**Stacked two-port SFP cage with its connector**

**Who needs it, and why**
- Makers of switches, routers and servers want two pluggable SFP modules, one above the other, on one circuit board.
- The product is a metal shield with the socket inside. It joins both modules to the board and bonds to the front panel.

**Business**
- 300,000 a year. A cheap bulk part: cost weighs heavily.
- Made by a connector stamping and moulding shop. It cannot punch gaps under 0.8 of the sheet thickness. Folds along the grain need an inner radius of 1.2 thicknesses.

**Use**
- Pressed onto the board once, without solder, for life.
- Modules are swapped under power, without tools.
- -40 to +85 °C; plastics rated V-0.
- Mass: 25 g at most.

**Must fit (mm)**
- Modules to SFF-8432 and INF-8074i: ports 14.0 ±0.1 x 8.95 ±0.15; module 13.55 x 8.55, reaching 47.5 behind its stop; 20-pad card 1.0 ±0.1 thick; latch post 0.65 high.
- Panel cut-out 15.25 x 26.0; the nose stands 7 past the board's edge.
- Plated shield holes, 1.05: two rows 14.25 apart, five each at 8.25 pitch, the first 11.1 behind the nose; three at 4.0 pitch, 63.2 behind it; three under the cage, one 9.5 and two 37.3 behind it.
- Plated signal holes, 0.6: eight staggered rows of five, row pitch 1.25.
- Two locating holes, 1.85: 11.0 apart across, 7.5 along.

**Performance**
- Module insertion 18 N at most, withdrawal 12.5 N at most.
- A latched module holds against 90 N; the latch frees with 1.5 to 7 N.
- 0.5 A per contact; signal pairs 100 ±15 ohm, up to 6 Gbit/s.
- Each module gives off 1.5 W; the host's air may warm by 15 K.
- Cooling holes 3 mm across at most, for shielding.

# The design

**What the interfaces leave open**

The board holes and the nose fix the length at 63.3 mm. Two ports 8.95 high and two sheets of 0.25 take 18.4 mm of height. A body 25.0 high leaves 0.5 above and below it in the panel cut-out, and 6.6 between the ports. The hardest loads are two latched modules pulled at once, 180 N in all, and the stroke that presses 40 signal tails into the board. I allow 15 N a tail, so 600 N.

**Both latches in the middle**

If both modules sat the same way up, one latch would lie in the floor. Its window, 5.8 wide, would take the middle one of the three panel fingers there and break into the slits of the other two. I turn the modules belly to belly, so that one divider in the 6.6 gap carries both latches.

**A box that opens for its contents**

A closed box could not take the divider and connector. The shield is therefore a U-shaped shell of roof and sides, a floor plate and a rear cover. Welding the last two would add a station and heat beside finished plastic. Instead, their flanges snap over ramped catches that stand 0.32 out of the shell, against a flange 0.25 thick.

All three are nickel silver, 0.25 thick, from progressive dies. It springs and needs no plating. Sheet of 0.4 would add about 7 g (5,200 mm² x 0.15 x 0.0087 g/mm³) and break the mass limit. Folds have an inner radius of 0.3, which is 1.2 thicknesses, and no punched gap is under 0.2, which is 0.8. Small forms are made before the big folds.

Ten pins on the shell and three on the cover have slotted eyes about 1.27 wide, which close in the 1.05 holes, partly by yielding. Three bowed legs on the floor each rub one side of a hole with about 0.16 of interference.

Vents are 2.0 across: 24 in each side, 15 in the roof, 8 at the rear and 5 in the floor. Two modules need 3 W / (1.2 kg/m³ x 1,005 J/kgK x 15 K) = 0.17 l/s of air.

**Bonding to the panel**

Eighteen fingers ring the nose, each 0.86 proud. The cut-out leaves 0.375 at each side, so the side fingers are pressed in by about 0.48. The crest is 3.7 from the root, and a straight strip would see 3Etδ/2L² = 1,640 MPa, far past yield. To stay elastic near 500 MPa the crest would have to be 6.7 from the root, but only 5.6 lies between the root and the board's edge. The fingers therefore take a set at the first fitting. I estimate 0.3 of spring left, at 1.9 N, still to be tested; if it doesn't keep the bond, they must become separate springs.

**A latch that holds 90 N and frees with a few**

The divider is a flat U of stainless steel 304, half-hard and 0.3 thick, with a tongue 5.0 wide in each deck. The tongue leans 0.45 into the port. Its bent lip leads the module's post in, and a triangular hole takes the post. To free it, the tongue moves 0.7 to 1.1, depending on where the module floats.

I estimate 2.7 N/mm with the give of the deck, so 1.9 to 3.0 N. The same tongue in the shell's sheet would have about 1.0 N/mm (2.7 x 125/193 x (0.25/0.3)³) and free with under 1.5 N.

A pull of 90 N runs through the two strips beside the hole at 90 / (1.8 x 0.3) = 167 MPa. It leaves through four tabs of that deck, at 34 MPa in shear. The tabs pass through slits in the shell and are folded over outside; two ears are staked at the nose. The blank lies at 45° in the strip, so that no bend runs along the grain. Tumbling takes the burr off edges that hands and modules meet.

**Forty contacts in ten slices**

Forty contacts could be pushed singly into one housing, but the longest has some 39 mm of right-angle run and its tail would wander from its 0.6 hole. I mould four contacts at a time into a wafer 0.8 thick, which is the pad pitch. Ten wafers in two alternating patterns give the staggered hole rows. Neighbouring contacts run side by side and part only near the board.

Contacts are phosphor bronze, 0.25 thick, stamped as lead frames. Tail eyes are 0.74 wide. The longest has about 0.115 µΩm x 39 mm / 0.18 mm² (its mean section) = 25 milliohms, so it loses 6 mW at 0.5 A.

Plastic round a run lowers its impedance. The longest and shortest contacts, which meet the modules' top pads and carry the fast pairs, therefore run through air windows 1.5 wide. Bridges of 0.8 hold the longest run.

**Contact force**

Opposing beams come from one lead frame, so their crowns cannot be closer than 0.2, which is 0.8 of the strip. A 1.0 card then spreads each by 0.4. The beam is 9.5 long and tapers from 0.7 to about 0.42, which gives about 1.8 N/mm and 0.7 N. The thinnest card, lying on one wall of its slot, still gets 0.35 N from the far row and 0.9 N from the near one. That is 0.9 x 9.5 / (0.25 x 0.7² / 6) = 420 MPa at the root, within spring-temper bronze.

**One housing for both sockets**

The housing and wafers are PPS-GF40, which is inherently flame retardant. The housing has two noses that enter the modules' open rears, each 11.2 x 4.5 with a slot for the card. Its roof, 2.0 thick, backs the wafers during pressing. Its flanks are cored, and the pocket, noses and card slots have 0.5° of draft. The rails that locate the wafers at the board are undrafted and formed by a slide, with 0.02 of play a side.

Two posts stand 3.45 high, above every pin, and find their holes first. Tabs turned in from the shell stop the connector from moving forward; the rear cover stops it from moving back.

**Order of assembly**

1. Mould the wafers round their lead frames and trim them.
2. Push them into the housing one at a time, A and B in turn. Each hook snaps before the next wafer comes. Ribs take only the right pattern.
3. Spread the shell, set the divider's tabs in their slits, fold them and stake the ears.
4. Slide the connector in from behind.
5. Snap on the rear cover, then the floor plate.

No parts are bought in; strip and resin are.

**Check against the brief**

- Ports: drawn at 14.0 x 8.95; that folds and slits hold ±0.1 and ±0.15 isn't shown and needs a tolerance sum. A module's rear stops 0.4 short of the housing's ledges.
- Panel cut-out: met for the body, 14.5 x 25.0 in 15.25 x 26.0. The fingers' remaining spring is to be tested.
- Board holes: met on nominal position, with pin rows 14.25 apart at 8.25 pitch, tail rows at 1.25 and posts 11.0 x 7.5 apart. Press force and hold for life are to be tested. The tool needs relief over the rear cover's roof flange and catch, and over the roof's fingers if it reaches them.
- Mass: met, 22 g of 25 g.
- Insertion: to be tested, and close. The thickest card needs up to 20 x 0.8 N x tan(28° + 17°) = 16 N at the crowns, plus about 1 N at the latch.
- Withdrawal: to be tested; 20 x 0.8 N x 0.3, plus the latch, is about 6 N.
- Holding 90 N: to be tested. The sections above have margin to the yield of half-hard 304, about 760 MPa, but the tabs bear on their slits' ends at 300 MPa or more (90 / (4 x 0.3 x 0.25)). These and the bar ahead of the latch hole need a pull test.
- Latch force: to be tested; estimated at 1.9 to 3.0 N.
- Current: to be tested for temperature rise.
- Swapping under power: to be tested; all crowns stand at the same depth, so the module's own pads set the order of contact. Its own release frees the latch without tools.
- Impedance: to be tested; estimated at 87 to 106 ohm. Loss at 6 Gbit/s has yet to be worked out.
- Cooling holes: met, 2.0 against 3 at most. Other openings are larger and are the weak spots in the shielding: about 4.2 x 2.0 at the shell's turned-in tabs, 3.9 x 1.5 at the floor's ground legs, 5.8 x 1.9 at each latch in the divider's face, and 10 x 0.6 between each side and the board, beside the connector. These stay open: shielding must be measured, and the buyer asked whether the 3 mm limit covers them. If so, they must be closed or split.
- Cooling and temperature range: to be tested in a host.
- V-0: to be tested at the thinnest walls; the resin is inherently flame retardant.
- Cost: not costed; tools and pieces have to be priced at 300,000 a year.

design.py (build123d, millimetres) builds the pieces and their assembly, and ends with product, the parts list, where each made piece names the folder of its shop programs. Its other words: bodies: what moves as one, the first standing still; joins: how the copies of a body hold; order: each copy with the way it comes from, and how far; show: about six seconds of the product at work; stands: false if it is held, hung or bolted down; mounted: what a wall, door or bench holds; set: formed after fitting; part_of: the larger machine; limbs: a latch, tab or flap that bends as part of its piece; yearly: how many are made in a year; spec: the ratings, loads, sizes and flows of such a product.

FILE: design.py
"""All pieces share the cage's origin: x from the back to the nose, z from the roof to the board.
An outline is a list of corners, (u, v) or (u, v, radius).
A bent section is a list of straights and (angle, inner radius) bends."""
from math import cos, radians, sin, tan

from build123d import *


# ---- Cage
T, R = 0.25, 0.3                        # shield sheet, and its inner radius for folds along the grain
FOLD, SQUARE = R + T, (90, R)
EDGE_R, SLIT = 0.12, 0.3                # punched corners; cut round a tab
PLAY, ROOM = 0.05, 0.25                 # at a seat or stop; where pieces must pass
BRONZE_R = 0.5                          # inner bend radius in phosphor bronze
LENGTH, HEIGHT = 63.3, 25.0
PORT_W, PORT_H = 14.0, 8.95             # SFP cage port, SFF-8432
HALF = PORT_W / 2 + T
MIDDLE = HEIGHT / 2
BOARD = HEIGHT + T                      # pin shoulders and housing seat on the host board here
SIDE_H, REAR_SIDE_H = HEIGHT - FOLD, 24.65
NOSE_NOTCH_H, NOSE_NOTCH_D = 4.4, 0.2   # open so deep; an ear of the divider fills the rest
NICK_X, NICK_W = 59.8, 0.5              # nick in each side, where the floor lies between them
SEAT_X, SEAT_W = NICK_X + NICK_W / 2, 1.0  # a tab of the floor rests on the side next to it
KEY_W, KEY_SLOT = 1.8, 2.0              # the shell's keys in the folds of the rear cover
FOLD_SLOT = 0.4                         # how far a slot through a fold runs into the plate

# ---- Vents
VENT_D = 2.0
SIDE_VENT_ROWS = {3.0: (25.6, 34.6, 43.6, 52.6),
                  6.6: (21.1, 30.1, 39.1, 48.1),
                  12.1: (6.6, 16.1, 25.6, 34.6, 43.6, 52.6),
                  17.6: (6.6, 16.1, 25.6, 34.6, 43.6),
                  20.5: (11.2, 21.1, 30.1, 39.1, 48.1)}
SIDE_VENTS = [(x, z) for z, row in SIDE_VENT_ROWS.items() for x in row]
ROOF_VENTS = [(x, 0) for x in (6.3, 18.5, 29.0, 38.1, 47.2)]
ROOF_VENTS += [(x, y) for x in (12.7, 24.4, 33.5, 42.7, 51.8) for y in (-3.2, 3.2)]
VENT_X, VENT_STEP = 39.4, 4.0
FLOOR_VENTS = [(VENT_X + i * VENT_STEP, j * VENT_STEP) for i, j in ((0, 0), (1, 1), (1, -1), (-1, 1), (-1, -1))]
DECK_VENTS = FLOOR_VENTS + [(VENT_X - i * VENT_STEP, j * VENT_STEP) for i, j in ((2, 0), (3, 1), (3, -1))]
REAR_VENTS = [(y, z) for z in (3.3, 12.3, 21.3) for y in (-VENT_STEP, VENT_STEP)] + [(0, 8.1), (0, 16.6)]

# ---- Eye-of-needle pins for plated holes of 1.05: half outlines, measured from the board
PIN_XS = [19.2 + 8.25 * i for i in range(5)]
REAR_PIN_YS = (-4.0, 0, 4.0)
SHOULDER_W, PIN_SLOT, PIN_SLOT_Z = 1.7, 1.9, 24.0
PIN = [(SHOULDER_W / 2, 0, EDGE_R), (0.32, 0, EDGE_R), (0.83, 1.25, 2.0), (0.25, 2.4, 0.3), (0.25, 2.9, 0.15)]
PIN_EYE = [(0, 0.25, 0.1), (0.4, 1.25, 1.6), (0, 2.25, 0.1), (-0.4, 1.25, 1.6)]

# ---- EMI fingers: a bezel cut-out of 15.25 x 26 sizes them at the first fitting; finger and root keep 0.3 of spring, at 1.9 N
FINGER_X, FINGER_W, FINGER_PITCH = 61.9, 1.0, 3.65
FINGER = [(18, 1.0), 1.7, (-19, 5.5), 0.2]
FINGER_H, FINGER_SLIT_L = 0.86, 4.5
FINGER_YS = [FINGER_PITCH * i for i in (-1, 0, 1)]
FINGER_ZS = [2.8 + FINGER_PITCH * i for i in range(6)]

# ---- Ramped catches, and the flanges that snap over them
CATCH_W, CATCH_L, CATCH_RISE = 1.5, 1.3, 15
WINDOW_W, WINDOW_L, WINDOW_PLAY = 1.9, 1.6, 0.03
FLOOR_CATCH_XS, FLOOR_CATCH_Z = (24.9, 40.4, 52.9), 22.9
REAR_CATCH_X, REAR_CATCH_ZS = 2.1, (5.6, 18.5)
FLOOR_X, FLANGE_END, FLANGE_Z = 14.8, 56.8, 21.4
LOBE_W, LOBE_Z = 3.4, 20.5
COVER_L, MITRE = 4.7, 2.6

# ---- Tabs turned in from the sides, which hold the housing
# Rear end of each root, and width: the second tab ends short of its window, so that the SFP module's rear passes
LOCKS = [(4.85, 8.8, 3.6), (12.75, 5.95, 2.6)]  # with a relief of its own
LOCK_W, LOCK_WINDOW_H = 3.6, 2.55
LOCK = [SQUARE, 0.8]

# ---- Ground legs of the floor: each bow rubs one side of a plated hole of 1.05 that is centred on its root
LEGS = [(26.4, 1.2, -1), (26.4, -4.3, 1), (54.2, -1.15, 1)]  # root x, y, and the side it bows to
LEG_W, LEG_SLIT, LEG_WINDOW_W = 0.66, 0.24, 1.5
LEG = [(-LEG_W / 2, 0), (0.5, 1.35, 1.5), (-LEG_W / 2, 2.6, EDGE_R), (0.05, 2.8, EDGE_R), (0.94, 1.35, 1.8), (LEG_W / 2, 0.2, 0.2), (LEG_W / 2, 0)]
LEG_WINDOW_L = 3.7                      # long enough to yield the whole leg

# ---- Divider
DECK_T, DECK_Z = 0.3, T + PORT_H        # its sheet, and the port face of the first deck, which the second mirrors
DECK_X, FACE_X = 24.3, LENGTH - NOSE_NOTCH_D
EAR_L, EAR_H = T + 0.01, NOSE_NOTCH_H - 0.1  # an ear of its face before it is staked tight in a side's notch
DECK_TAB_XS, DECK_TAB_W = (35.5, 50.2), 2.2
DECK_TAB = [(90, DECK_T), 0.35]         # drawn tight over the edge of its slit, and along the side
DECK_TAB_ZS = (DECK_Z + DECK_T / 2, HEIGHT - DECK_Z - DECK_T / 2)
DECK_SLIT_H = 0.42
TONGUE_X, TONGUE_W = 50.1, 5.0          # SFP latch tongue, 5.1 wide at most
# The tongue's crest rides on the module's belly, and its lip, 0.85 high, takes the post from there. About 2.5 N free it
TONGUE = [(2.4, 10.0), 10.8, (-54, R), 0.78]
TONGUE_WINDOW_W, TONGUE_WINDOW_H = 5.8, 1.9
# The hole takes the SFP latch post, 2.65 x 2.6, which lies 2.5 behind the module's stop
LATCH_PLAY = 0.15
LATCH_X = LENGTH - 2.5 + LATCH_PLAY
LATCH_HOLE = [(-0.6, -1.6, 0.5), (0, -1.6, 0.25), (0, 1.6, 0.25), (-0.6, 1.6, 0.5), (-3.6, 0, 0.4)]
LATCH_SWING = 6.5                       # degrees that clear a post 0.65 high, wherever the module floats

# ---- Connector
DRAFT = 0.5
CARD_ZS = (DECK_Z - 2.95, HEIGHT - DECK_Z + 2.95)  # cards of SFP modules that float in mid-port
BACK, FRONT, POCKET_X = T + PLAY, 14.55, 13.7
BODY_W, RIB_W, WALL = 9.9, 13.8, 0.9
POCKET_W, POCKET_Z = 8.2, 2.4           # its roof bears the 600 N that seat the tails
PILLAR_XS, PILLAR_W = (BACK, 7.6), 3.5
LUG_X, FLANGE_TOP = 15.1, 24.2
LEDGE_X = 15.4                          # the floor's rear corners rest on two ledges
POSTS = [(2.15, -5.5), (9.65, 5.5)]     # for board holes of 1.85
POST_D, POST_H, POST_TIP_D, POST_TIP_H = 1.75, 3.45, 1.0, 1.1
# The SFP module's rear shoulder, 2.0 +-0.25 over its card (INF-8074i), rides up the chamfer and passes over the nose
NOSE_X, NOSE_W, NOSE_H, NOSE_CHAMFER = 23.8, 11.2, 4.5, 0.7
SLOT_X, SLOT_W, SLOT_H, LEAD_IN = 18.4, 9.4, 1.15, 0.45  # for the SFP card, 9.2 x 1.0 +-0.1
COMB_X, COMB_H = 20.0, 2.9
GROOVE = [(0, 0.29), (0.5, 0.19), (2.9, 0.19)]  # half a beam's groove, with its funnel
PITCH, ROW_SHIFT = 0.8, 0.2             # SFP contacts: the two rows of a slot lie 0.4 apart
WAFER_YS = [PITCH * (i - 4.5) for i in range(10)]
STACK_W = PITCH * len(WAFER_YS)
WAFER_X, WAFER_STEP, WAFER_STEP_Z = 1.45, 0.45, 23.0
RAIL_Z = WAFER_STEP_Z + ROOM
WAFER_BACK, FIT = BACK + 0.15, 0.02     # room for the gate's scar; play of a wafer at each face that locates it
# Each wafer's hook snaps through a window and over the housing's front
HOOK_X, HOOK_END, HOOK_H, HOOK_GAP, BARB = 7.8, 15.9, 0.8, 0.8, 0.35
BEAM_X, BEAM_ROOM = 12.0, 3.4           # the beams are free from here on
PINCH_D, PINCH_ZS = 1.1, (9.5, 15.5, 21.9)  # left by the mould's pins that steady the contacts
# Air windows bring the high-speed pairs to 100 ohms; bridges hold their runs and pass the melt, and an anchor holds the beam
AIR_W, AIR_R, BRIDGE, ANCHOR = 1.5, 0.25, 0.8, 2.0
CONTACT_T, RUN_W, RUN_R = 0.25, 0.8, 1.3
SWERVE_ZS = (24.0, 22.9)                # neighbours run side by side, and part here for their staggered holes
BEAM_W, BEAM_Z = 0.7, 1.0
TAIL_X, TAIL_PITCH = 2.15, 1.25         # eight staggered rows, for plated holes of 0.6
TAIL = [(RUN_W / 2, -0.7, 0.2), (0.28, -0.45, 0.2), (0.28, 0, 0.3), (0.385, 0.85, 1.5), (0.27, 1.55, 0.4), (0.15, 1.85, 0.3), (0.15, 2.1, 0.1)]
TAIL_EYE = [(0, -0.85, 0.1), (0.18, 0.85, 1.3), (0, 2.3, 0.1), (-0.18, 0.85, 1.3)]
JOG_X, JOG_ANGLE = 15.6, 15
# A beam's edges, measured from the card's middle. Its crown presses a centred card with 0.7 N,
# and the thinnest card, lying on the far wall of the slot, with 0.35 N
BEAM_INNER = [(BEAM_X, BEAM_Z - BEAM_W / 2), (20.3, 0.6, 0.8), (21.5, 0.03, 0.6), (22.6, 0.62, 0.1)]
BEAM_OUTER = [(BEAM_X, BEAM_Z + BEAM_W / 2), (20.4, 1.02, 1.2), (21.5, 0.48, 0.3), (22.6, 0.87, 0.1)]


def rounded(outline):
    """The face inside an outline."""
    points, corners = [Vector(corner[:2]) for corner in outline], []
    for i, (point, (_, _, *radius)) in enumerate(zip(points, outline)):
        if radius:
            back, on = ((other - point).normalized() for other in (points[i - 1], points[(i + 1) % len(points)]))
            half, r = radians(back.get_angle(on)) / 2, radius[0]
            corners.append([point + back * r / tan(half), point + (back + on).normalized() * (r / sin(half) - r), point + on * r / tan(half)])
        else:
            corners.append([point])
    edges = [Edge.make_three_point_arc(*corner) for corner in corners if len(corner) == 3]
    edges += [Edge.make_line(a[-1], b[0]) for a, b in zip(corners, corners[1:] + corners[:1]) if a[-1] != b[0]]
    return Face(Wire(edges))


def moved(outline, du=0, dv=0, su=1, sv=1):
    """An outline, mirrored by su and sv and then shifted."""
    return [(du + su * u, dv + sv * v, *radius) for u, v, *radius in outline]


def box(u0, u1, v0, v1, *radius):
    return [(u0, v0, *radius), (u1, v0, *radius), (u1, v1, *radius), (u0, v1, *radius)]


def step(u, width, v, to, radius=0.1):
    """A tab or notch in an edge that runs along u at v."""
    return [(u + side * width / 2, level, radius) for side, level in ((-1, v), (-1, to), (1, to), (1, v))]


def turned(outline):
    return [(v, u, *radius) for u, v, *radius in outline]


def pin(u, edge):
    """A press-fit pin on an edge that runs along u."""
    half = [(SHOULDER_W / 2, edge - BOARD, 0.1), *PIN]
    return moved(half, u, BOARD, su=-1) + moved(half, u, BOARD)[::-1]


def flat_length(section, t=T):
    return sum(radians(abs(s[0])) * (s[1] + t / 2) if isinstance(s, tuple) else s for s in section)


def bent(section, width, t=T):
    """A strip that leaves the origin along x; positive bends turn it toward z."""
    here, edges = Location(), []
    for s in section:
        if isinstance(s, tuple):
            centre = Pos(0, (s[1] + t / 2) * (1 if s[0] > 0 else -1))
            stops = [here * centre * Rot(Z=s[0] * part) * centre.inverse() for part in (0, 0.5, 1)]
        else:
            stops = [here, here * Pos(s, 0)]
        make = Edge.make_three_point_arc if len(stops) == 3 else Edge.make_line
        edges += [make(*[(stop * Pos(0, side)).position for stop in stops]) for side in (-t / 2, t / 2)]
        here = stops[-1]
    edges += [Edge.make_line((0, -t / 2), (0, t / 2)).moved(end) for end in (Location(), here)]
    with BuildPart() as strip:
        with BuildSketch(Plane.XZ):
            add(Face(Wire(edges)))
        extrude(amount=width / 2, both=True)
    return strip.part


def at(origin, along, toward):
    """Where a bent strip starts, the way it runs and the way it bends."""
    return Plane(origin, x_dir=along, z_dir=toward).location


# ---- Outlines of the shield
FINGER_L = flat_length(FINGER)
FINGER_HALF = [(-FINGER_L, 0), (SLIT, 0, 0.14), (SLIT, SLIT, 0.14), (-FINGER_SLIT_L, SLIT, 0.14),
               (-FINGER_SLIT_L, 0, 0.14), (-FINGER_L - 0.2, 0)]
FINGER_CUT = moved(FINGER_HALF, FINGER_X, FINGER_W / 2) + moved(FINGER_HALF, FINGER_X, -FINGER_W / 2, sv=-1)[::-1]
DECK_TAB_L = flat_length(DECK_TAB, DECK_T)
DECK_SLITS = [(x, z + (DECK_SLIT_H - DECK_T) / 2) for x in DECK_TAB_XS for z in DECK_TAB_ZS]

SIDE_REAR = turned(step(MIDDLE, KEY_W, FOLD, 0.05))
SIDE_TOP = [(FOLD, REAR_SIDE_H), (FLOOR_X - SLIT, REAR_SIDE_H), (FLOOR_X - SLIT, SIDE_H),
            *[corner for x in PIN_XS for corner in pin(x, SIDE_H)],
            (FLANGE_END + SLIT, SIDE_H), (FLANGE_END + SLIT, HEIGHT, EDGE_R),
            *step(NICK_X, NICK_W, HEIGHT, SIDE_H)[:3], (SEAT_X, HEIGHT - T, 0.1),
            (SEAT_X + SEAT_W + 0.1, HEIGHT - T, 0.1), (SEAT_X + SEAT_W + 0.1, HEIGHT, 0.1), (LENGTH, HEIGHT)]
SIDE_NOSE = turned(step(MIDDLE, NOSE_NOTCH_H, LENGTH, FACE_X - DECK_T, 0.08))[::-1]
ROOF_REAR = turned(step(0, KEY_W, FOLD, 0.05))

FLANGE_EDGE = [(FLOOR_X, FLANGE_Z, EDGE_R), *[corner for x in FLOOR_CATCH_XS for corner in step(x, LOBE_W, FLANGE_Z, LOBE_Z, 0.2)],
               (FLANGE_END, FLANGE_Z, EDGE_R)]
FLOOR_REAR = turned(step((BODY_W - WALL) / 2, WALL + 2 * ROOM, FLOOR_X, LUG_X + ROOM))
FLOOR_NOSE = [(FLANGE_END, HALF - R - SLIT, 0.1), (FLANGE_END + SLIT, HALF - R - SLIT, 0.1), (FLANGE_END + SLIT, PORT_W / 2, 0.1),
              *step(SEAT_X + SEAT_W / 2, SEAT_W, PORT_W / 2, HALF), (LENGTH, PORT_W / 2)]
WINDOW = box(CATCH_L + WINDOW_PLAY - WINDOW_L, CATCH_L + WINDOW_PLAY, -WINDOW_W / 2, WINDOW_W / 2, EDGE_R)
FLOOR_WINDOWS = [moved(turned(WINDOW), x, FLOOR_CATCH_Z, sv=-1) for x in FLOOR_CATCH_XS]
LEG_FROM, LEG_TO = -LEG_W / 2 - LEG_SLIT, LEG_WINDOW_W - LEG_W / 2 - LEG_SLIT
LEG_WINDOW = [(0.2, LEG_W / 2, 0.1), (0.2, LEG_TO, 0.1), (-LEG_WINDOW_L, LEG_TO, EDGE_R),
              (-LEG_WINDOW_L, LEG_FROM, EDGE_R), (0.2, LEG_FROM, 0.1), (0.2, -LEG_W / 2, 0.1)]

COVER_TOP = [corner for y in REAR_PIN_YS for corner in pin(y, HEIGHT)]
COVER_SIDE = [(FOLD, FOLD), (COVER_L, FOLD + MITRE, EDGE_R), (COVER_L, HEIGHT, EDGE_R), (FOLD, HEIGHT)]
COVER_ROOF = [(FOLD, HALF - FOLD), (COVER_L, HALF - FOLD - MITRE, EDGE_R)]

SIDE, OUTSIDE = Plane.XZ.offset(HALF - T), Plane.XZ.offset(HALF)
X, Y, Z = Vector(1, 0, 0), Vector(0, 1, 0), Vector(0, 0, 1)


def finger_window():
    """The opening that a finger leaves."""
    return rounded(FINGER_CUT) + rounded(box(FINGER_X - FINGER_L, FINGER_X, -FINGER_W / 2, FINGER_W / 2))


def lock_window(width):
    """The opening that a tab leaves, from one end of its root round to the other."""
    def ear(u):
        return [(u, 0.15, 0.14), (u + SLIT, 0.15, 0.14)]

    stub = [*ear(width), (width + SLIT, -R), (LOCK_W, -R)] if width < LOCK_W else []
    return [(width, 0), *stub, *ear(LOCK_W), (LOCK_W + SLIT, -LOCK_WINDOW_H, 0.4), (-SLIT, -LOCK_WINDOW_H, 0.4), *ear(-SLIT), (0, 0)]


def make_shell():
    catch = bent([(CATCH_RISE, R), CATCH_L - flat_length([(CATCH_RISE, R)])], CATCH_W)
    finger, opening, wall_y = bent(FINGER, FINGER_W), finger_window(), T / 2 - HALF
    lanced = box(0, CATCH_L, -CATCH_W / 2, CATCH_W / 2)
    with BuildPart() as shell:
        # One side with its pins, vents, slits and windows
        with BuildSketch(SIDE):
            add(rounded([(FOLD, FOLD), *SIDE_REAR, *SIDE_TOP, *SIDE_NOSE, (LENGTH, FOLD)]))
            with Locations(SIDE_VENTS):
                Circle(VENT_D / 2, mode=Mode.SUBTRACT)
            with Locations([(x, BOARD) for x in PIN_XS]):
                add(rounded(PIN_EYE), mode=Mode.SUBTRACT)
            with Locations(DECK_SLITS):
                SlotCenterToCenter(DECK_TAB_W, DECK_SLIT_H, mode=Mode.SUBTRACT)
            with Locations([(0, z) for z in FINGER_ZS]):
                add(opening, mode=Mode.SUBTRACT)
            add([rounded(moved(lock_window(width), x, z)) for x, z, width in LOCKS], mode=Mode.SUBTRACT)
            with Locations([(x, FLOOR_CATCH_Z) for x in FLOOR_CATCH_XS]):
                add(rounded(lanced), rotation=-90, mode=Mode.SUBTRACT)
            with Locations([(REAR_CATCH_X, z) for z in REAR_CATCH_ZS]):
                add(rounded(lanced), mode=Mode.SUBTRACT)
        extrude(amount=T)
        with Locations([at((FINGER_X, wall_y, z), -X, -Y) for z in FINGER_ZS]):
            add(finger)
        with Locations([at((x, wall_y, FLOOR_CATCH_Z), -Z, -Y) for x in FLOOR_CATCH_XS]
                       + [at((REAR_CATCH_X, wall_y, z), X, -Y) for z in REAR_CATCH_ZS]):
            add(catch)
        add([at((x + width / 2, wall_y, z), -Z, Y) * bent(LOCK, width) for x, z, width in LOCKS])
        with Locations(at(((FOLD + LENGTH) / 2, FOLD - HALF, T / 2), -Y, Z)):
            add(bent([SQUARE], LENGTH - FOLD))
        mirror(about=Plane.XZ)
        # Roof
        with BuildSketch():
            add(rounded([(FOLD, FOLD - HALF), *ROOF_REAR, (FOLD, HALF - FOLD), (LENGTH, HALF - FOLD), (LENGTH, FOLD - HALF)]))
            with Locations(ROOF_VENTS):
                Circle(VENT_D / 2, mode=Mode.SUBTRACT)
            with Locations([(0, y) for y in FINGER_YS]):
                add(opening, mode=Mode.SUBTRACT)
            add(rounded(moved(lanced, REAR_CATCH_X)), mode=Mode.SUBTRACT)
        extrude(amount=T)
        with Locations([at((FINGER_X, y, T / 2), -X, -Z) for y in FINGER_YS]):
            add(finger)
        with Locations(at((REAR_CATCH_X, 0, T / 2), X, -Z)):
            add(catch)
    return shell.part


def make_floor_plate():
    level, opening = HEIGHT - T / 2, finger_window()
    with BuildPart() as floor:
        # One flange, with its catch windows
        with BuildSketch(OUTSIDE):
            add(rounded([(FLOOR_X, SIDE_H), *FLANGE_EDGE, (FLANGE_END, SIDE_H)]))
            add([rounded(window) for window in FLOOR_WINDOWS], mode=Mode.SUBTRACT)
        extrude(amount=T)
        with Locations(at(((FLOOR_X + FLANGE_END) / 2, R - HALF, level), -Y, -Z)):
            add(bent([SQUARE], FLANGE_END - FLOOR_X))
        mirror(about=Plane.XZ)
        # Plate
        half = [*FLOOR_REAR, (FLOOR_X, HALF - R), (FLANGE_END, HALF - R), *FLOOR_NOSE]
        with BuildSketch(Plane.XY.offset(HEIGHT - T)):
            add(rounded(half + moved(half, sv=-1)[::-1]))
            with Locations(FLOOR_VENTS):
                Circle(VENT_D / 2, mode=Mode.SUBTRACT)
            with Locations([(0, y) for y in FINGER_YS]):
                add(opening, mode=Mode.SUBTRACT)
            add([rounded(moved([(0, LEG_W / 2), *LEG_WINDOW, (0, -LEG_W / 2)], x, y, sv=bow)) for x, y, bow in LEGS], mode=Mode.SUBTRACT)
        extrude(amount=T)
        # Slots through the folds, for the shell's pins
        with BuildSketch(Plane.XY.offset(PIN_SLOT_Z)):
            with Locations([(x, y) for x in PIN_XS for y in (-HALF, HALF)]):
                Rectangle(PIN_SLOT, 2 * FOLD_SLOT)
        extrude(amount=HEIGHT - PIN_SLOT_Z, mode=Mode.SUBTRACT)
        with Locations([at((FINGER_X, y, level), -X, Z) for y in FINGER_YS]):
            add(bent(FINGER, FINGER_W))
        for x, y, bow in LEGS:
            with Locations(at((x, y, level), -X, Z)):
                add(bent([SQUARE], LEG_W))
            with BuildSketch(Plane.YZ.offset(x - FOLD)):
                add(rounded(moved(LEG, y, HEIGHT + R, su=bow)))
            extrude(amount=T)
    return floor.part

def make_rear_cover():
    with BuildPart() as cover:
        # Side flanges
        with BuildSketch(OUTSIDE):
            add(rounded(COVER_SIDE))
            with Locations([(REAR_CATCH_X, z) for z in REAR_CATCH_ZS]):
                add(rounded(WINDOW), mode=Mode.SUBTRACT)
        extrude(amount=T)
        with Locations(at((T / 2, R - HALF, (FOLD + HEIGHT) / 2), -Y, X)):
            add(bent([SQUARE], HEIGHT - FOLD))
        mirror(about=Plane.XZ)
        # Roof flange
        with BuildSketch(Plane.XY.offset(-T)):
            add(rounded(COVER_ROOF + moved(COVER_ROOF, sv=-1)[::-1]))
            add(rounded(moved(WINDOW, REAR_CATCH_X)), mode=Mode.SUBTRACT)
        extrude(amount=T)
        with Locations(at((T / 2, 0, R), -Z, X)):
            add(bent([SQUARE], 2 * (HALF - FOLD)))
        # Back, with its pins and vents
        corner = [(HALF - R, HEIGHT), (HALF - R, FOLD), (HALF - FOLD, FOLD, EDGE_R), (HALF - FOLD, R)]
        with BuildSketch(Plane.YZ):
            add(rounded(COVER_TOP + corner + moved(corner, su=-1)[::-1]))
            with Locations(REAR_VENTS):
                Circle(VENT_D / 2, mode=Mode.SUBTRACT)
            with Locations([(y, BOARD) for y in REAR_PIN_YS]):
                add(rounded(PIN_EYE), mode=Mode.SUBTRACT)
        extrude(amount=T)
        # Slots through the folds, for the shell's keys
        with BuildSketch(Plane.YZ):
            with Locations((-HALF, MIDDLE), (HALF, MIDDLE)):
                Rectangle(2 * FOLD_SLOT, KEY_SLOT)
            Rectangle(KEY_SLOT, 2 * FOLD_SLOT)
        extrude(amount=FOLD + PLAY, mode=Mode.SUBTRACT)
    return cover.part


def make_divider(folded=True):
    """Until it sits in the shell, its tabs are straight and its ears are loose."""
    deck = [FACE_X - DECK_X - R - DECK_T, SQUARE, MIDDLE - DECK_Z - R - DECK_T]
    tab, ear = (DECK_TAB, (T, NOSE_NOTCH_H)) if folded else ([DECK_TAB_L], (EAR_L, EAR_H))
    with BuildPart() as divider:
        with Locations(at((DECK_X, 0, DECK_TAB_ZS[0]), X, Z)):
            add(bent(deck, PORT_W, DECK_T))
        with BuildSketch(Plane.XY.offset(DECK_Z)):
            add(rounded(box(TONGUE_X, LENGTH, -TONGUE_WINDOW_W / 2, TONGUE_WINDOW_W / 2)))
            with Locations([(TONGUE_X, side * (TONGUE_W + TONGUE_WINDOW_W) / 4) for side in (-1, 1)]):
                SlotCenterToCenter(SLIT, (TONGUE_WINDOW_W - TONGUE_W) / 2)
            with Locations(DECK_VENTS):
                Circle(VENT_D / 2)
        extrude(amount=TONGUE_WINDOW_H, mode=Mode.SUBTRACT)
        # Latch tongue: it leans into the port, and its lip leads the module's post in
        with Locations(at((TONGUE_X, 0, DECK_TAB_ZS[0]), X, -Z)):
            add(bent(TONGUE, TONGUE_W, DECK_T))
        with BuildSketch(Plane.XY.offset(DECK_Z)):
            add(rounded(moved(LATCH_HOLE, LATCH_X)))
        extrude(amount=1, both=True, mode=Mode.SUBTRACT)
        mirror(about=Plane.XY.offset(MIDDLE))
        with Locations([at((x, side * PORT_W / 2, z), Y * side, Z) for x in DECK_TAB_XS for z in DECK_TAB_ZS for side in (-1, 1)]):
            add(bent(tab, DECK_TAB_W, DECK_T))
        with Locations([(FACE_X - DECK_T / 2, side * (PORT_W + ear[0]) / 2, MIDDLE) for side in (-1, 1)]):
            Box(DECK_T, *ear)
    return divider.part


def contact_place(pattern, row):
    """The x of a contact's tail and of its run, its card's z, and the side of the card that its beam lies on."""
    return TAIL_X + TAIL_PITCH * (2 * row + pattern), TAIL_X + TAIL_PITCH * (2 * row + 0.5), CARD_ZS[row // 2], (-1, 1)[row % 2]


def contact_edges(pattern, row):
    """The two edges of a contact, each from the tail's tip to the beam's."""
    x, run, card, side = contact_place(pattern, row)
    edges = []
    for s in (-1, 1):
        swerve = [(u + s * RUN_W / 2, z, 0.5) for u, z in zip((x, run), SWERVE_ZS)]
        knee = (run + s * RUN_W / 2, card + side * BEAM_Z + s * BEAM_W / 2, RUN_R - s * RUN_W / 2)
        edges.append([*moved(TAIL, x, BOARD, su=s)[::-1], *swerve, knee, *moved(BEAM_OUTER if s == side else BEAM_INNER, dv=card, sv=side)])
    return edges


def contact_jog(side):
    """Two small bends set a beam over its pad."""
    slope = (ROW_SHIFT - 2 * (BRONZE_R + CONTACT_T / 2) * (1 - cos(radians(JOG_ANGLE)))) / sin(radians(JOG_ANGLE))
    return [(-side * JOG_ANGLE, BRONZE_R), slope, (side * JOG_ANGLE, BRONZE_R)]


def make_contact(pattern, row):
    x, _, _, side = contact_place(pattern, row)
    back, front = contact_edges(pattern, row)
    with BuildPart() as contact:
        with BuildSketch(Plane.XZ):
            add(rounded(back + front[::-1]))
            add(rounded(moved(TAIL_EYE, x, BOARD)), mode=Mode.SUBTRACT)
        extrude(amount=PITCH / 2, both=True)
        with Locations(at((0, 0, HEIGHT), X, Y)):
            add(bent([JOG_X, *contact_jog(side), NOSE_X - JOG_X], 2 * HEIGHT, CONTACT_T), mode=Mode.INTERSECT)
    return contact.part


def air_windows(pattern):
    """Along the longest and the shortest run, which meet the modules' top pads and so carry the high-speed pairs."""
    (_, rear, far, _), (_, front, near, _) = contact_place(pattern, 0), contact_place(pattern, 3)
    half, level, end = AIR_W / 2, far - BEAM_Z, SWERVE_ZS[1]
    upright = [(rear, level - half, MIDDLE - BRIDGE / 2), (rear, MIDDLE + BRIDGE / 2, end), (front, near + BEAM_ROOM / 2, end)]
    return [*[rounded(box(x - half, x + half, z0, z1, AIR_R)) for x, z0, z1 in upright],
            rounded(box(rear + half + BRIDGE, BEAM_X - ANCHOR, level - half, level + half, AIR_R))]


def make_wafer(pattern):
    """Moulded round four contacts. The first pattern is stepped back at the roof, the second at the board: neither fits the other's places."""
    face, stepped = BOARD - PLAY, POCKET_X - WAFER_STEP
    upper, lower = (turned(step(z, BEAM_ROOM, POCKET_X, BEAM_X, 0.2)) for z in CARD_ZS)
    if pattern:
        lower += [(POCKET_X, WAFER_STEP_Z), (stepped, WAFER_STEP_Z), (stepped, face)]
    else:
        upper[0] = (stepped, *upper[0][1:])
        lower += [(POCKET_X, face)]
    roof = [(x, POCKET_Z - (POCKET_X - x) * tan(radians(DRAFT)), 0.3) for x in (WAFER_BACK, upper[0][0])]
    near, far = HOOK_H / 2, HOOK_H / 2 + HOOK_GAP
    hook = [(POCKET_X, -far, 0.2), (HOOK_X, -far, 0.35), (HOOK_X, -near, 0.35), (HOOK_END, -near, 0.2), (HOOK_END, near - 0.25, 0.2),
            (FRONT + 0.3, near + BARB), (FRONT + FIT, near + BARB), (FRONT + FIT, near),
            (HOOK_X, near, 0.35), (HOOK_X, far, 0.35), (POCKET_X, far, 0.2)]
    places = [contact_place(pattern, row) for row in (1, 2)]
    with BuildPart() as wafer:
        with BuildSketch(Plane.XZ):
            add(rounded([*roof, *upper, *moved(hook, dv=MIDDLE), *lower,
                         (WAFER_X, face), (WAFER_X, WAFER_STEP_Z, 0.3), (WAFER_BACK, WAFER_STEP_Z, 0.3)]))
            with Locations([(run, z) for _, run, card, _ in places for z in PINCH_ZS if z > card]):
                Circle(PINCH_D / 2, mode=Mode.SUBTRACT)
            add(air_windows(pattern), mode=Mode.SUBTRACT)
        extrude(amount=PITCH / 2, both=True)
        add([make_contact(pattern, row) for row in range(4)], mode=Mode.SUBTRACT)
    return wafer.part


def ribs(pattern):
    """A rib in the step of each wafer of one pattern; between them lie the slots of the others. The outermost runs into the wall."""
    edges = [[y + side * (PITCH / 2 - FIT) if abs(y + side * PITCH) < STACK_W / 2 else side * POCKET_W for side in (-1, 1)] for y in WAFER_YS[pattern::2]]
    return [rounded(box(POCKET_X - WAFER_STEP + PLAY, FRONT, *pair, 0.15)) for pair in edges]


def wafer_seat():
    """The pocket's mouth at the board: its undrafted rails hold the tails true to the posts."""
    rail = [(BACK, STACK_W / 2 + ROOM), (WAFER_X, STACK_W / 2 + FIT), (POCKET_X, STACK_W / 2 + FIT)]
    with BuildPart() as seat:
        with BuildSketch(Plane.XY.offset(RAIL_Z)):
            add(rounded(moved(rail, sv=-1) + rail[::-1]))
            add(ribs(1), mode=Mode.SUBTRACT)
        extrude(amount=BOARD - RAIL_Z)
    return seat.part


def housing_pocket():
    """The room for wafers, hooks and beams, which opens to the back."""
    with BuildPart() as room:
        with BuildSketch(Plane.YZ.offset(POCKET_X)):
            add(rounded(box(-POCKET_W / 2, POCKET_W / 2, POCKET_Z, BOARD)))
        extrude(amount=BACK - POCKET_X, taper=-DRAFT)
        split(bisect_by=Plane.XY.offset(RAIL_Z), keep=Keep.BOTTOM)
        with BuildSketch():
            add(ribs(0))
        extrude(amount=CARD_ZS[0] - BEAM_ROOM / 2 - ROOM, mode=Mode.SUBTRACT)
        # Window for the hooks; its edge holds the wafers to the roof
        with BuildSketch(Plane.YZ.offset(POCKET_X)):
            add(rounded(box(-POCKET_W / 2, POCKET_W / 2, MIDDLE - HOOK_H / 2 - BARB - ROOM, MIDDLE + HOOK_H / 2 + FIT)))
        extrude(amount=FRONT - POCKET_X)
        taper = (COMB_X - POCKET_X) * tan(radians(DRAFT))
        with BuildSketch(Plane.YZ.offset(POCKET_X)):
            with Locations([(0, z) for z in CARD_ZS]):
                Rectangle(POCKET_W, COMB_H + 2 * taper)
        extrude(amount=COMB_X - POCKET_X, taper=DRAFT)
        # A groove for each beam
        for side in (-1, 1):
            with BuildSketch(*[Plane.XY.offset(z + side * COMB_H / 2) for z in CARD_ZS]):
                with Locations([(COMB_X, y - side * ROW_SHIFT) for y in WAFER_YS]):
                    add(rounded(GROOVE + moved(GROOVE, sv=-1)[::-1]))
                add(rounded(box(COMB_X, NOSE_X, taper - POCKET_W / 2, POCKET_W / 2 - taper)), mode=Mode.INTERSECT)
            extrude(amount=-side * ((COMB_H - SLOT_H) / 2 + PLAY))
    return room.part


def card_slots():
    """Both card slots with their lead-ins, which open to the front. They guide a card by its edges, and the combs clear its pads."""
    with BuildPart() as slots:
        for z in CARD_ZS:
            with BuildSketch(Plane.YZ.offset(SLOT_X)):
                with Locations((0, z)):
                    Rectangle(SLOT_W, SLOT_H)
                    Rectangle(POCKET_W - 2 * PLAY, SLOT_H + 2 * PLAY)
            extrude(amount=NOSE_X - SLOT_X, taper=-DRAFT)
            with BuildSketch(Plane.YZ.offset(NOSE_X - LEAD_IN)):
                with Locations((0, z)):
                    Rectangle(SLOT_W, SLOT_H)
            extrude(amount=LEAD_IN, taper=-45)
    return slots.part


def make_housing():
    (rear_x, rear_z, _), (front_x, front_z, _) = LOCKS
    under, over, way = rear_z - FOLD - ROOM, front_z - R + ROOM, 1.5
    with BuildPart() as housing:
        # Cored pillars and flange of one side, with a ledge, a stop and a way in for each of the shell's tabs
        with BuildSketch(Plane.XZ.offset(BODY_W / 2)):
            add([rounded(box(x, x + PILLAR_W, BACK, BOARD)) for x in PILLAR_XS])
            add(rounded(box(FRONT - WALL, FRONT, BACK, FLANGE_TOP)))
            add(rounded(box(PILLAR_XS[0] + PILLAR_W, PILLAR_XS[1], under - WALL, under + way)))
            add(rounded(box(PILLAR_XS[1] + PILLAR_W, FRONT, over - way, over + WALL)))
            add(rounded(box(rear_x - PLAY, FRONT, under, under + way)), mode=Mode.SUBTRACT)
            add(rounded(box(front_x - PLAY, FRONT, over - way, over)), mode=Mode.SUBTRACT)
            for x in PILLAR_XS:
                for z0, z1 in ((BACK + WALL, under - WALL), (under + way + WALL, BOARD - 1.2)):
                    add(rounded(box(x + WALL, x + PILLAR_W - WALL, z0, z1, 0.5)), mode=Mode.SUBTRACT)
        extrude(amount=(RIB_W - BODY_W) / 2)
        # The pillars seat on the shell's roof, clear of its folds
        chamfer(housing.edges().filter_by(Axis.X).group_by(Axis.Z)[0].group_by(Axis.Y)[0], R)
        # Lug, which lies in a notch of the floor plate
        with BuildSketch(Plane.XZ.offset(BODY_W / 2)):
            add(rounded(box(FRONT, LUG_X, WAFER_STEP_Z, BOARD)))
        extrude(amount=-WALL)
        # Ledge under the floor plate
        with BuildSketch(Plane.XZ.offset(BODY_W / 2)):
            add(rounded(box(FRONT, LEDGE_X, WAFER_STEP_Z, HEIGHT - T)))
        extrude(amount=(RIB_W - BODY_W) / 2)
        mirror(about=Plane.XZ)
        # Body, with draft on its roof
        with BuildSketch(Plane.XZ):
            add(rounded([(BACK, BACK), (FRONT, BACK + (FRONT - BACK) * tan(radians(DRAFT))), (FRONT, BOARD), (BACK, BOARD)]))
        extrude(amount=BODY_W / 2, both=True)
        # Noses, each chamfered on the side away from the divider
        with BuildSketch(Plane.YZ.offset(FRONT)):
            with Locations([(0, z) for z in CARD_ZS]):
                RectangleRounded(NOSE_W, NOSE_H, 0.4)
        extrude(amount=NOSE_X - FRONT, taper=DRAFT)
        with BuildSketch(Plane.XZ):
            for z, side in zip(CARD_ZS, (-1, 1)):
                add(rounded(moved([(0, 0), (-NOSE_CHAMFER, 0), (0, -NOSE_CHAMFER)], NOSE_X, z + side * NOSE_H / 2, sv=side)))
        extrude(amount=NOSE_W / 2, both=True, mode=Mode.SUBTRACT)
        with BuildSketch(Plane.XY.offset(BOARD)):
            with Locations(POSTS):
                Circle(POST_D / 2)
        extrude(amount=POST_H - POST_TIP_H)
        with Locations([(x, y, BOARD + POST_H - POST_TIP_H / 2) for x, y in POSTS]):
            Cone(POST_D / 2, POST_TIP_D / 2, POST_TIP_H)
        add([housing_pocket(), wafer_seat(), card_slots()], mode=Mode.SUBTRACT)
    return housing.part


if __name__ == "__main__":
    cage = Location((0, 0, FINGER_H))
    first, second = ([Location((0, y, FINGER_H)) for y in WAFER_YS[pattern::2]] for pattern in (0, 1))
    wafer_a, wafer_b = make_wafer(0), make_wafer(1)
    a1, a2, a3, a4, b1, b2, b3, b4 = (make_contact(pattern, row) for pattern in (0, 1) for row in range(4))
    assembly = Compound(children=[
        cage * make_shell(),  # Shell-1
        cage * make_floor_plate(),  # Floor plate-1
        cage * make_rear_cover(),  # Rear cover-1
        cage * make_divider(),  # Latch divider-1
        cage * make_housing(),  # Connector housing-1
        *[place * wafer_a for place in first],  # Wafer A
        *[place * wafer_b for place in second],  # Wafer B
        *[place * a1 for place in first],  # Contact A1
        *[place * a2 for place in first],  # Contact A2
        *[place * a3 for place in first],  # Contact A3
        *[place * a4 for place in first],  # Contact A4
        *[place * b1 for place in second],  # Contact B1
        *[place * b2 for place in second],  # Contact B2
        *[place * b3 for place in second],  # Contact B3
        *[place * b4 for place in second],  # Contact B4
    ])

SHIELD = {"material": "nickel silver", "finish": "nickel"}      # half hard, left bare
PLASTIC = {"material": "PPS-GF40", "finish": "black plastic"}
CONTACT = {"material": "phosphor bronze", "finish": "tin"}      # spring temper; nickel, gold on crowns, tin on tails
WAFERS = {f"Wafer {p}-{n}": [f"Contact {p}{row}-{n}" for row in range(1, 5)] for n in range(1, 6) for p in "AB"}

product = {
    "name": "Stacked 2x1 SFP cage with connector",
    "yearly": 300000,
    "part_of": "network switch",
    "stands": False,
    "mounted": ["Shell-1"],  # the board also holds the cover's pins, the floor's legs, the posts and the tails
    "pieces": {
        "Shell": {"folder": "shell", **SHIELD},
        "Floor plate": {"folder": "floor_plate", **SHIELD},
        "Rear cover": {"folder": "rear_cover", **SHIELD},
        "Latch divider": {"folder": "divider", "material": "stainless steel 304", "finish": "stainless steel", "set": True},
        "Connector housing": {"folder": "housing", **PLASTIC},
        **{f"Wafer {p}": {"folder": f"wafer_{p.lower()}", **PLASTIC} for p in "AB"},
        **{f"Contact {p}{row}": {"folder": f"contact_{p.lower()}{row}", **CONTACT} for p in "AB" for row in range(1, 5)},
    },
    "bodies": {"cage": ["Shell-1"]},
    # The divider's two ears are staked, and its eight tabs are folded over outside the shell
    "joins": [["Latch divider-1", "Shell-1", "stake"], ["Floor plate-1", "Shell-1", "snap"], ["Rear cover-1", "Shell-1", "snap"],
              *[[wafer, "Connector housing-1", "snap"] for wafer in WAFERS],
              *[[wafer, contact, "overmould"] for wafer, contacts in WAFERS.items() for contact in contacts]],
    "limbs": [{"name": name, "of": "Latch divider-1",
               "box": [[TONGUE_X, -TONGUE_W / 2 - 0.1, z - 1.4], [LENGTH, TONGUE_W / 2 + 0.1, z + 1.4]],
               "at": [TONGUE_X, 0, z + FINGER_H], "axis": [0, way, 0], "range": [0, LATCH_SWING]}
              for name, z, way in zip(("upper latch", "lower latch"), DECK_TAB_ZS, (-1, 1))],
    "order": [
        # The four contacts come as one lead frame, and the wafer is not put on but moulded round them
        *[{"group": wafer, "steps": [{"put": contacts[::2]}, {"put": contacts[1::2], "from": [0, 1, 0], "travel": 5}, {"put": [wafer], "from": [0, 1, 0], "travel": 5}]}
          for wafer, contacts in WAFERS.items()],
        # The wafers go in singly, each beside the last, and each hook snaps before the next wafer comes
        {"group": "connector", "steps": [{"put": ["Connector housing-1"]}, *[{"put": [f"@{wafer}"], "from": [-1, 0, 0], "travel": 25} for wafer in WAFERS]]},
        {"put": ["Shell-1"]},
        # The shell's sides are sprung apart until the straight tabs find their slits
        {"put": ["Latch divider-1"], "from": [0, 0, 1], "travel": 22},
        {"put": ["@connector"], "from": [-1, 0, 0], "travel": 26},
        {"put": ["Rear cover-1"], "from": [-1, 0, 0], "travel": 8},
        {"put": ["Floor plate-1"], "from": [0, 0, 1], "travel": 10},
    ],
    "show": [{"move": {latch: angle}, "seconds": 1.5} for latch in ("upper latch", "lower latch") for angle in (LATCH_SWING, 0)],
    "spec": {  # pressed onto its board for life; only the modules are swapped
        "mates": [["Shell-1", "SFP cage"]],  # two ports, each between the shell's sides, a deck and the roof or floor
        # Two modules of 1.5 W. The host's air comes in beside the nose, and runs along the cage and through its vents
        "air": {"in": [1, 0, 0], "watts": 3, "rise": 15},
        # All forty contacts have this rating; one of each kind is listed
        "amps": {contact: 0.5 for wafer in ("Wafer A-1", "Wafer B-1") for contact in WAFERS[wafer]},
        "volts": 3.3,
        "celsius": [-40, 85],
        "size": [LENGTH, 16.2, 29.6],
        "grams": 22,
        # A latched module is pulled, and its post bears on the edge of the tongue's hole; both latches bear this
        "loads": [{"on": "Latch divider-1", "newtons": 90, "way": [1, 0, 0], "at": [LATCH_X, 0, DECK_Z - 0.3 + FINGER_H]}],
    },
}
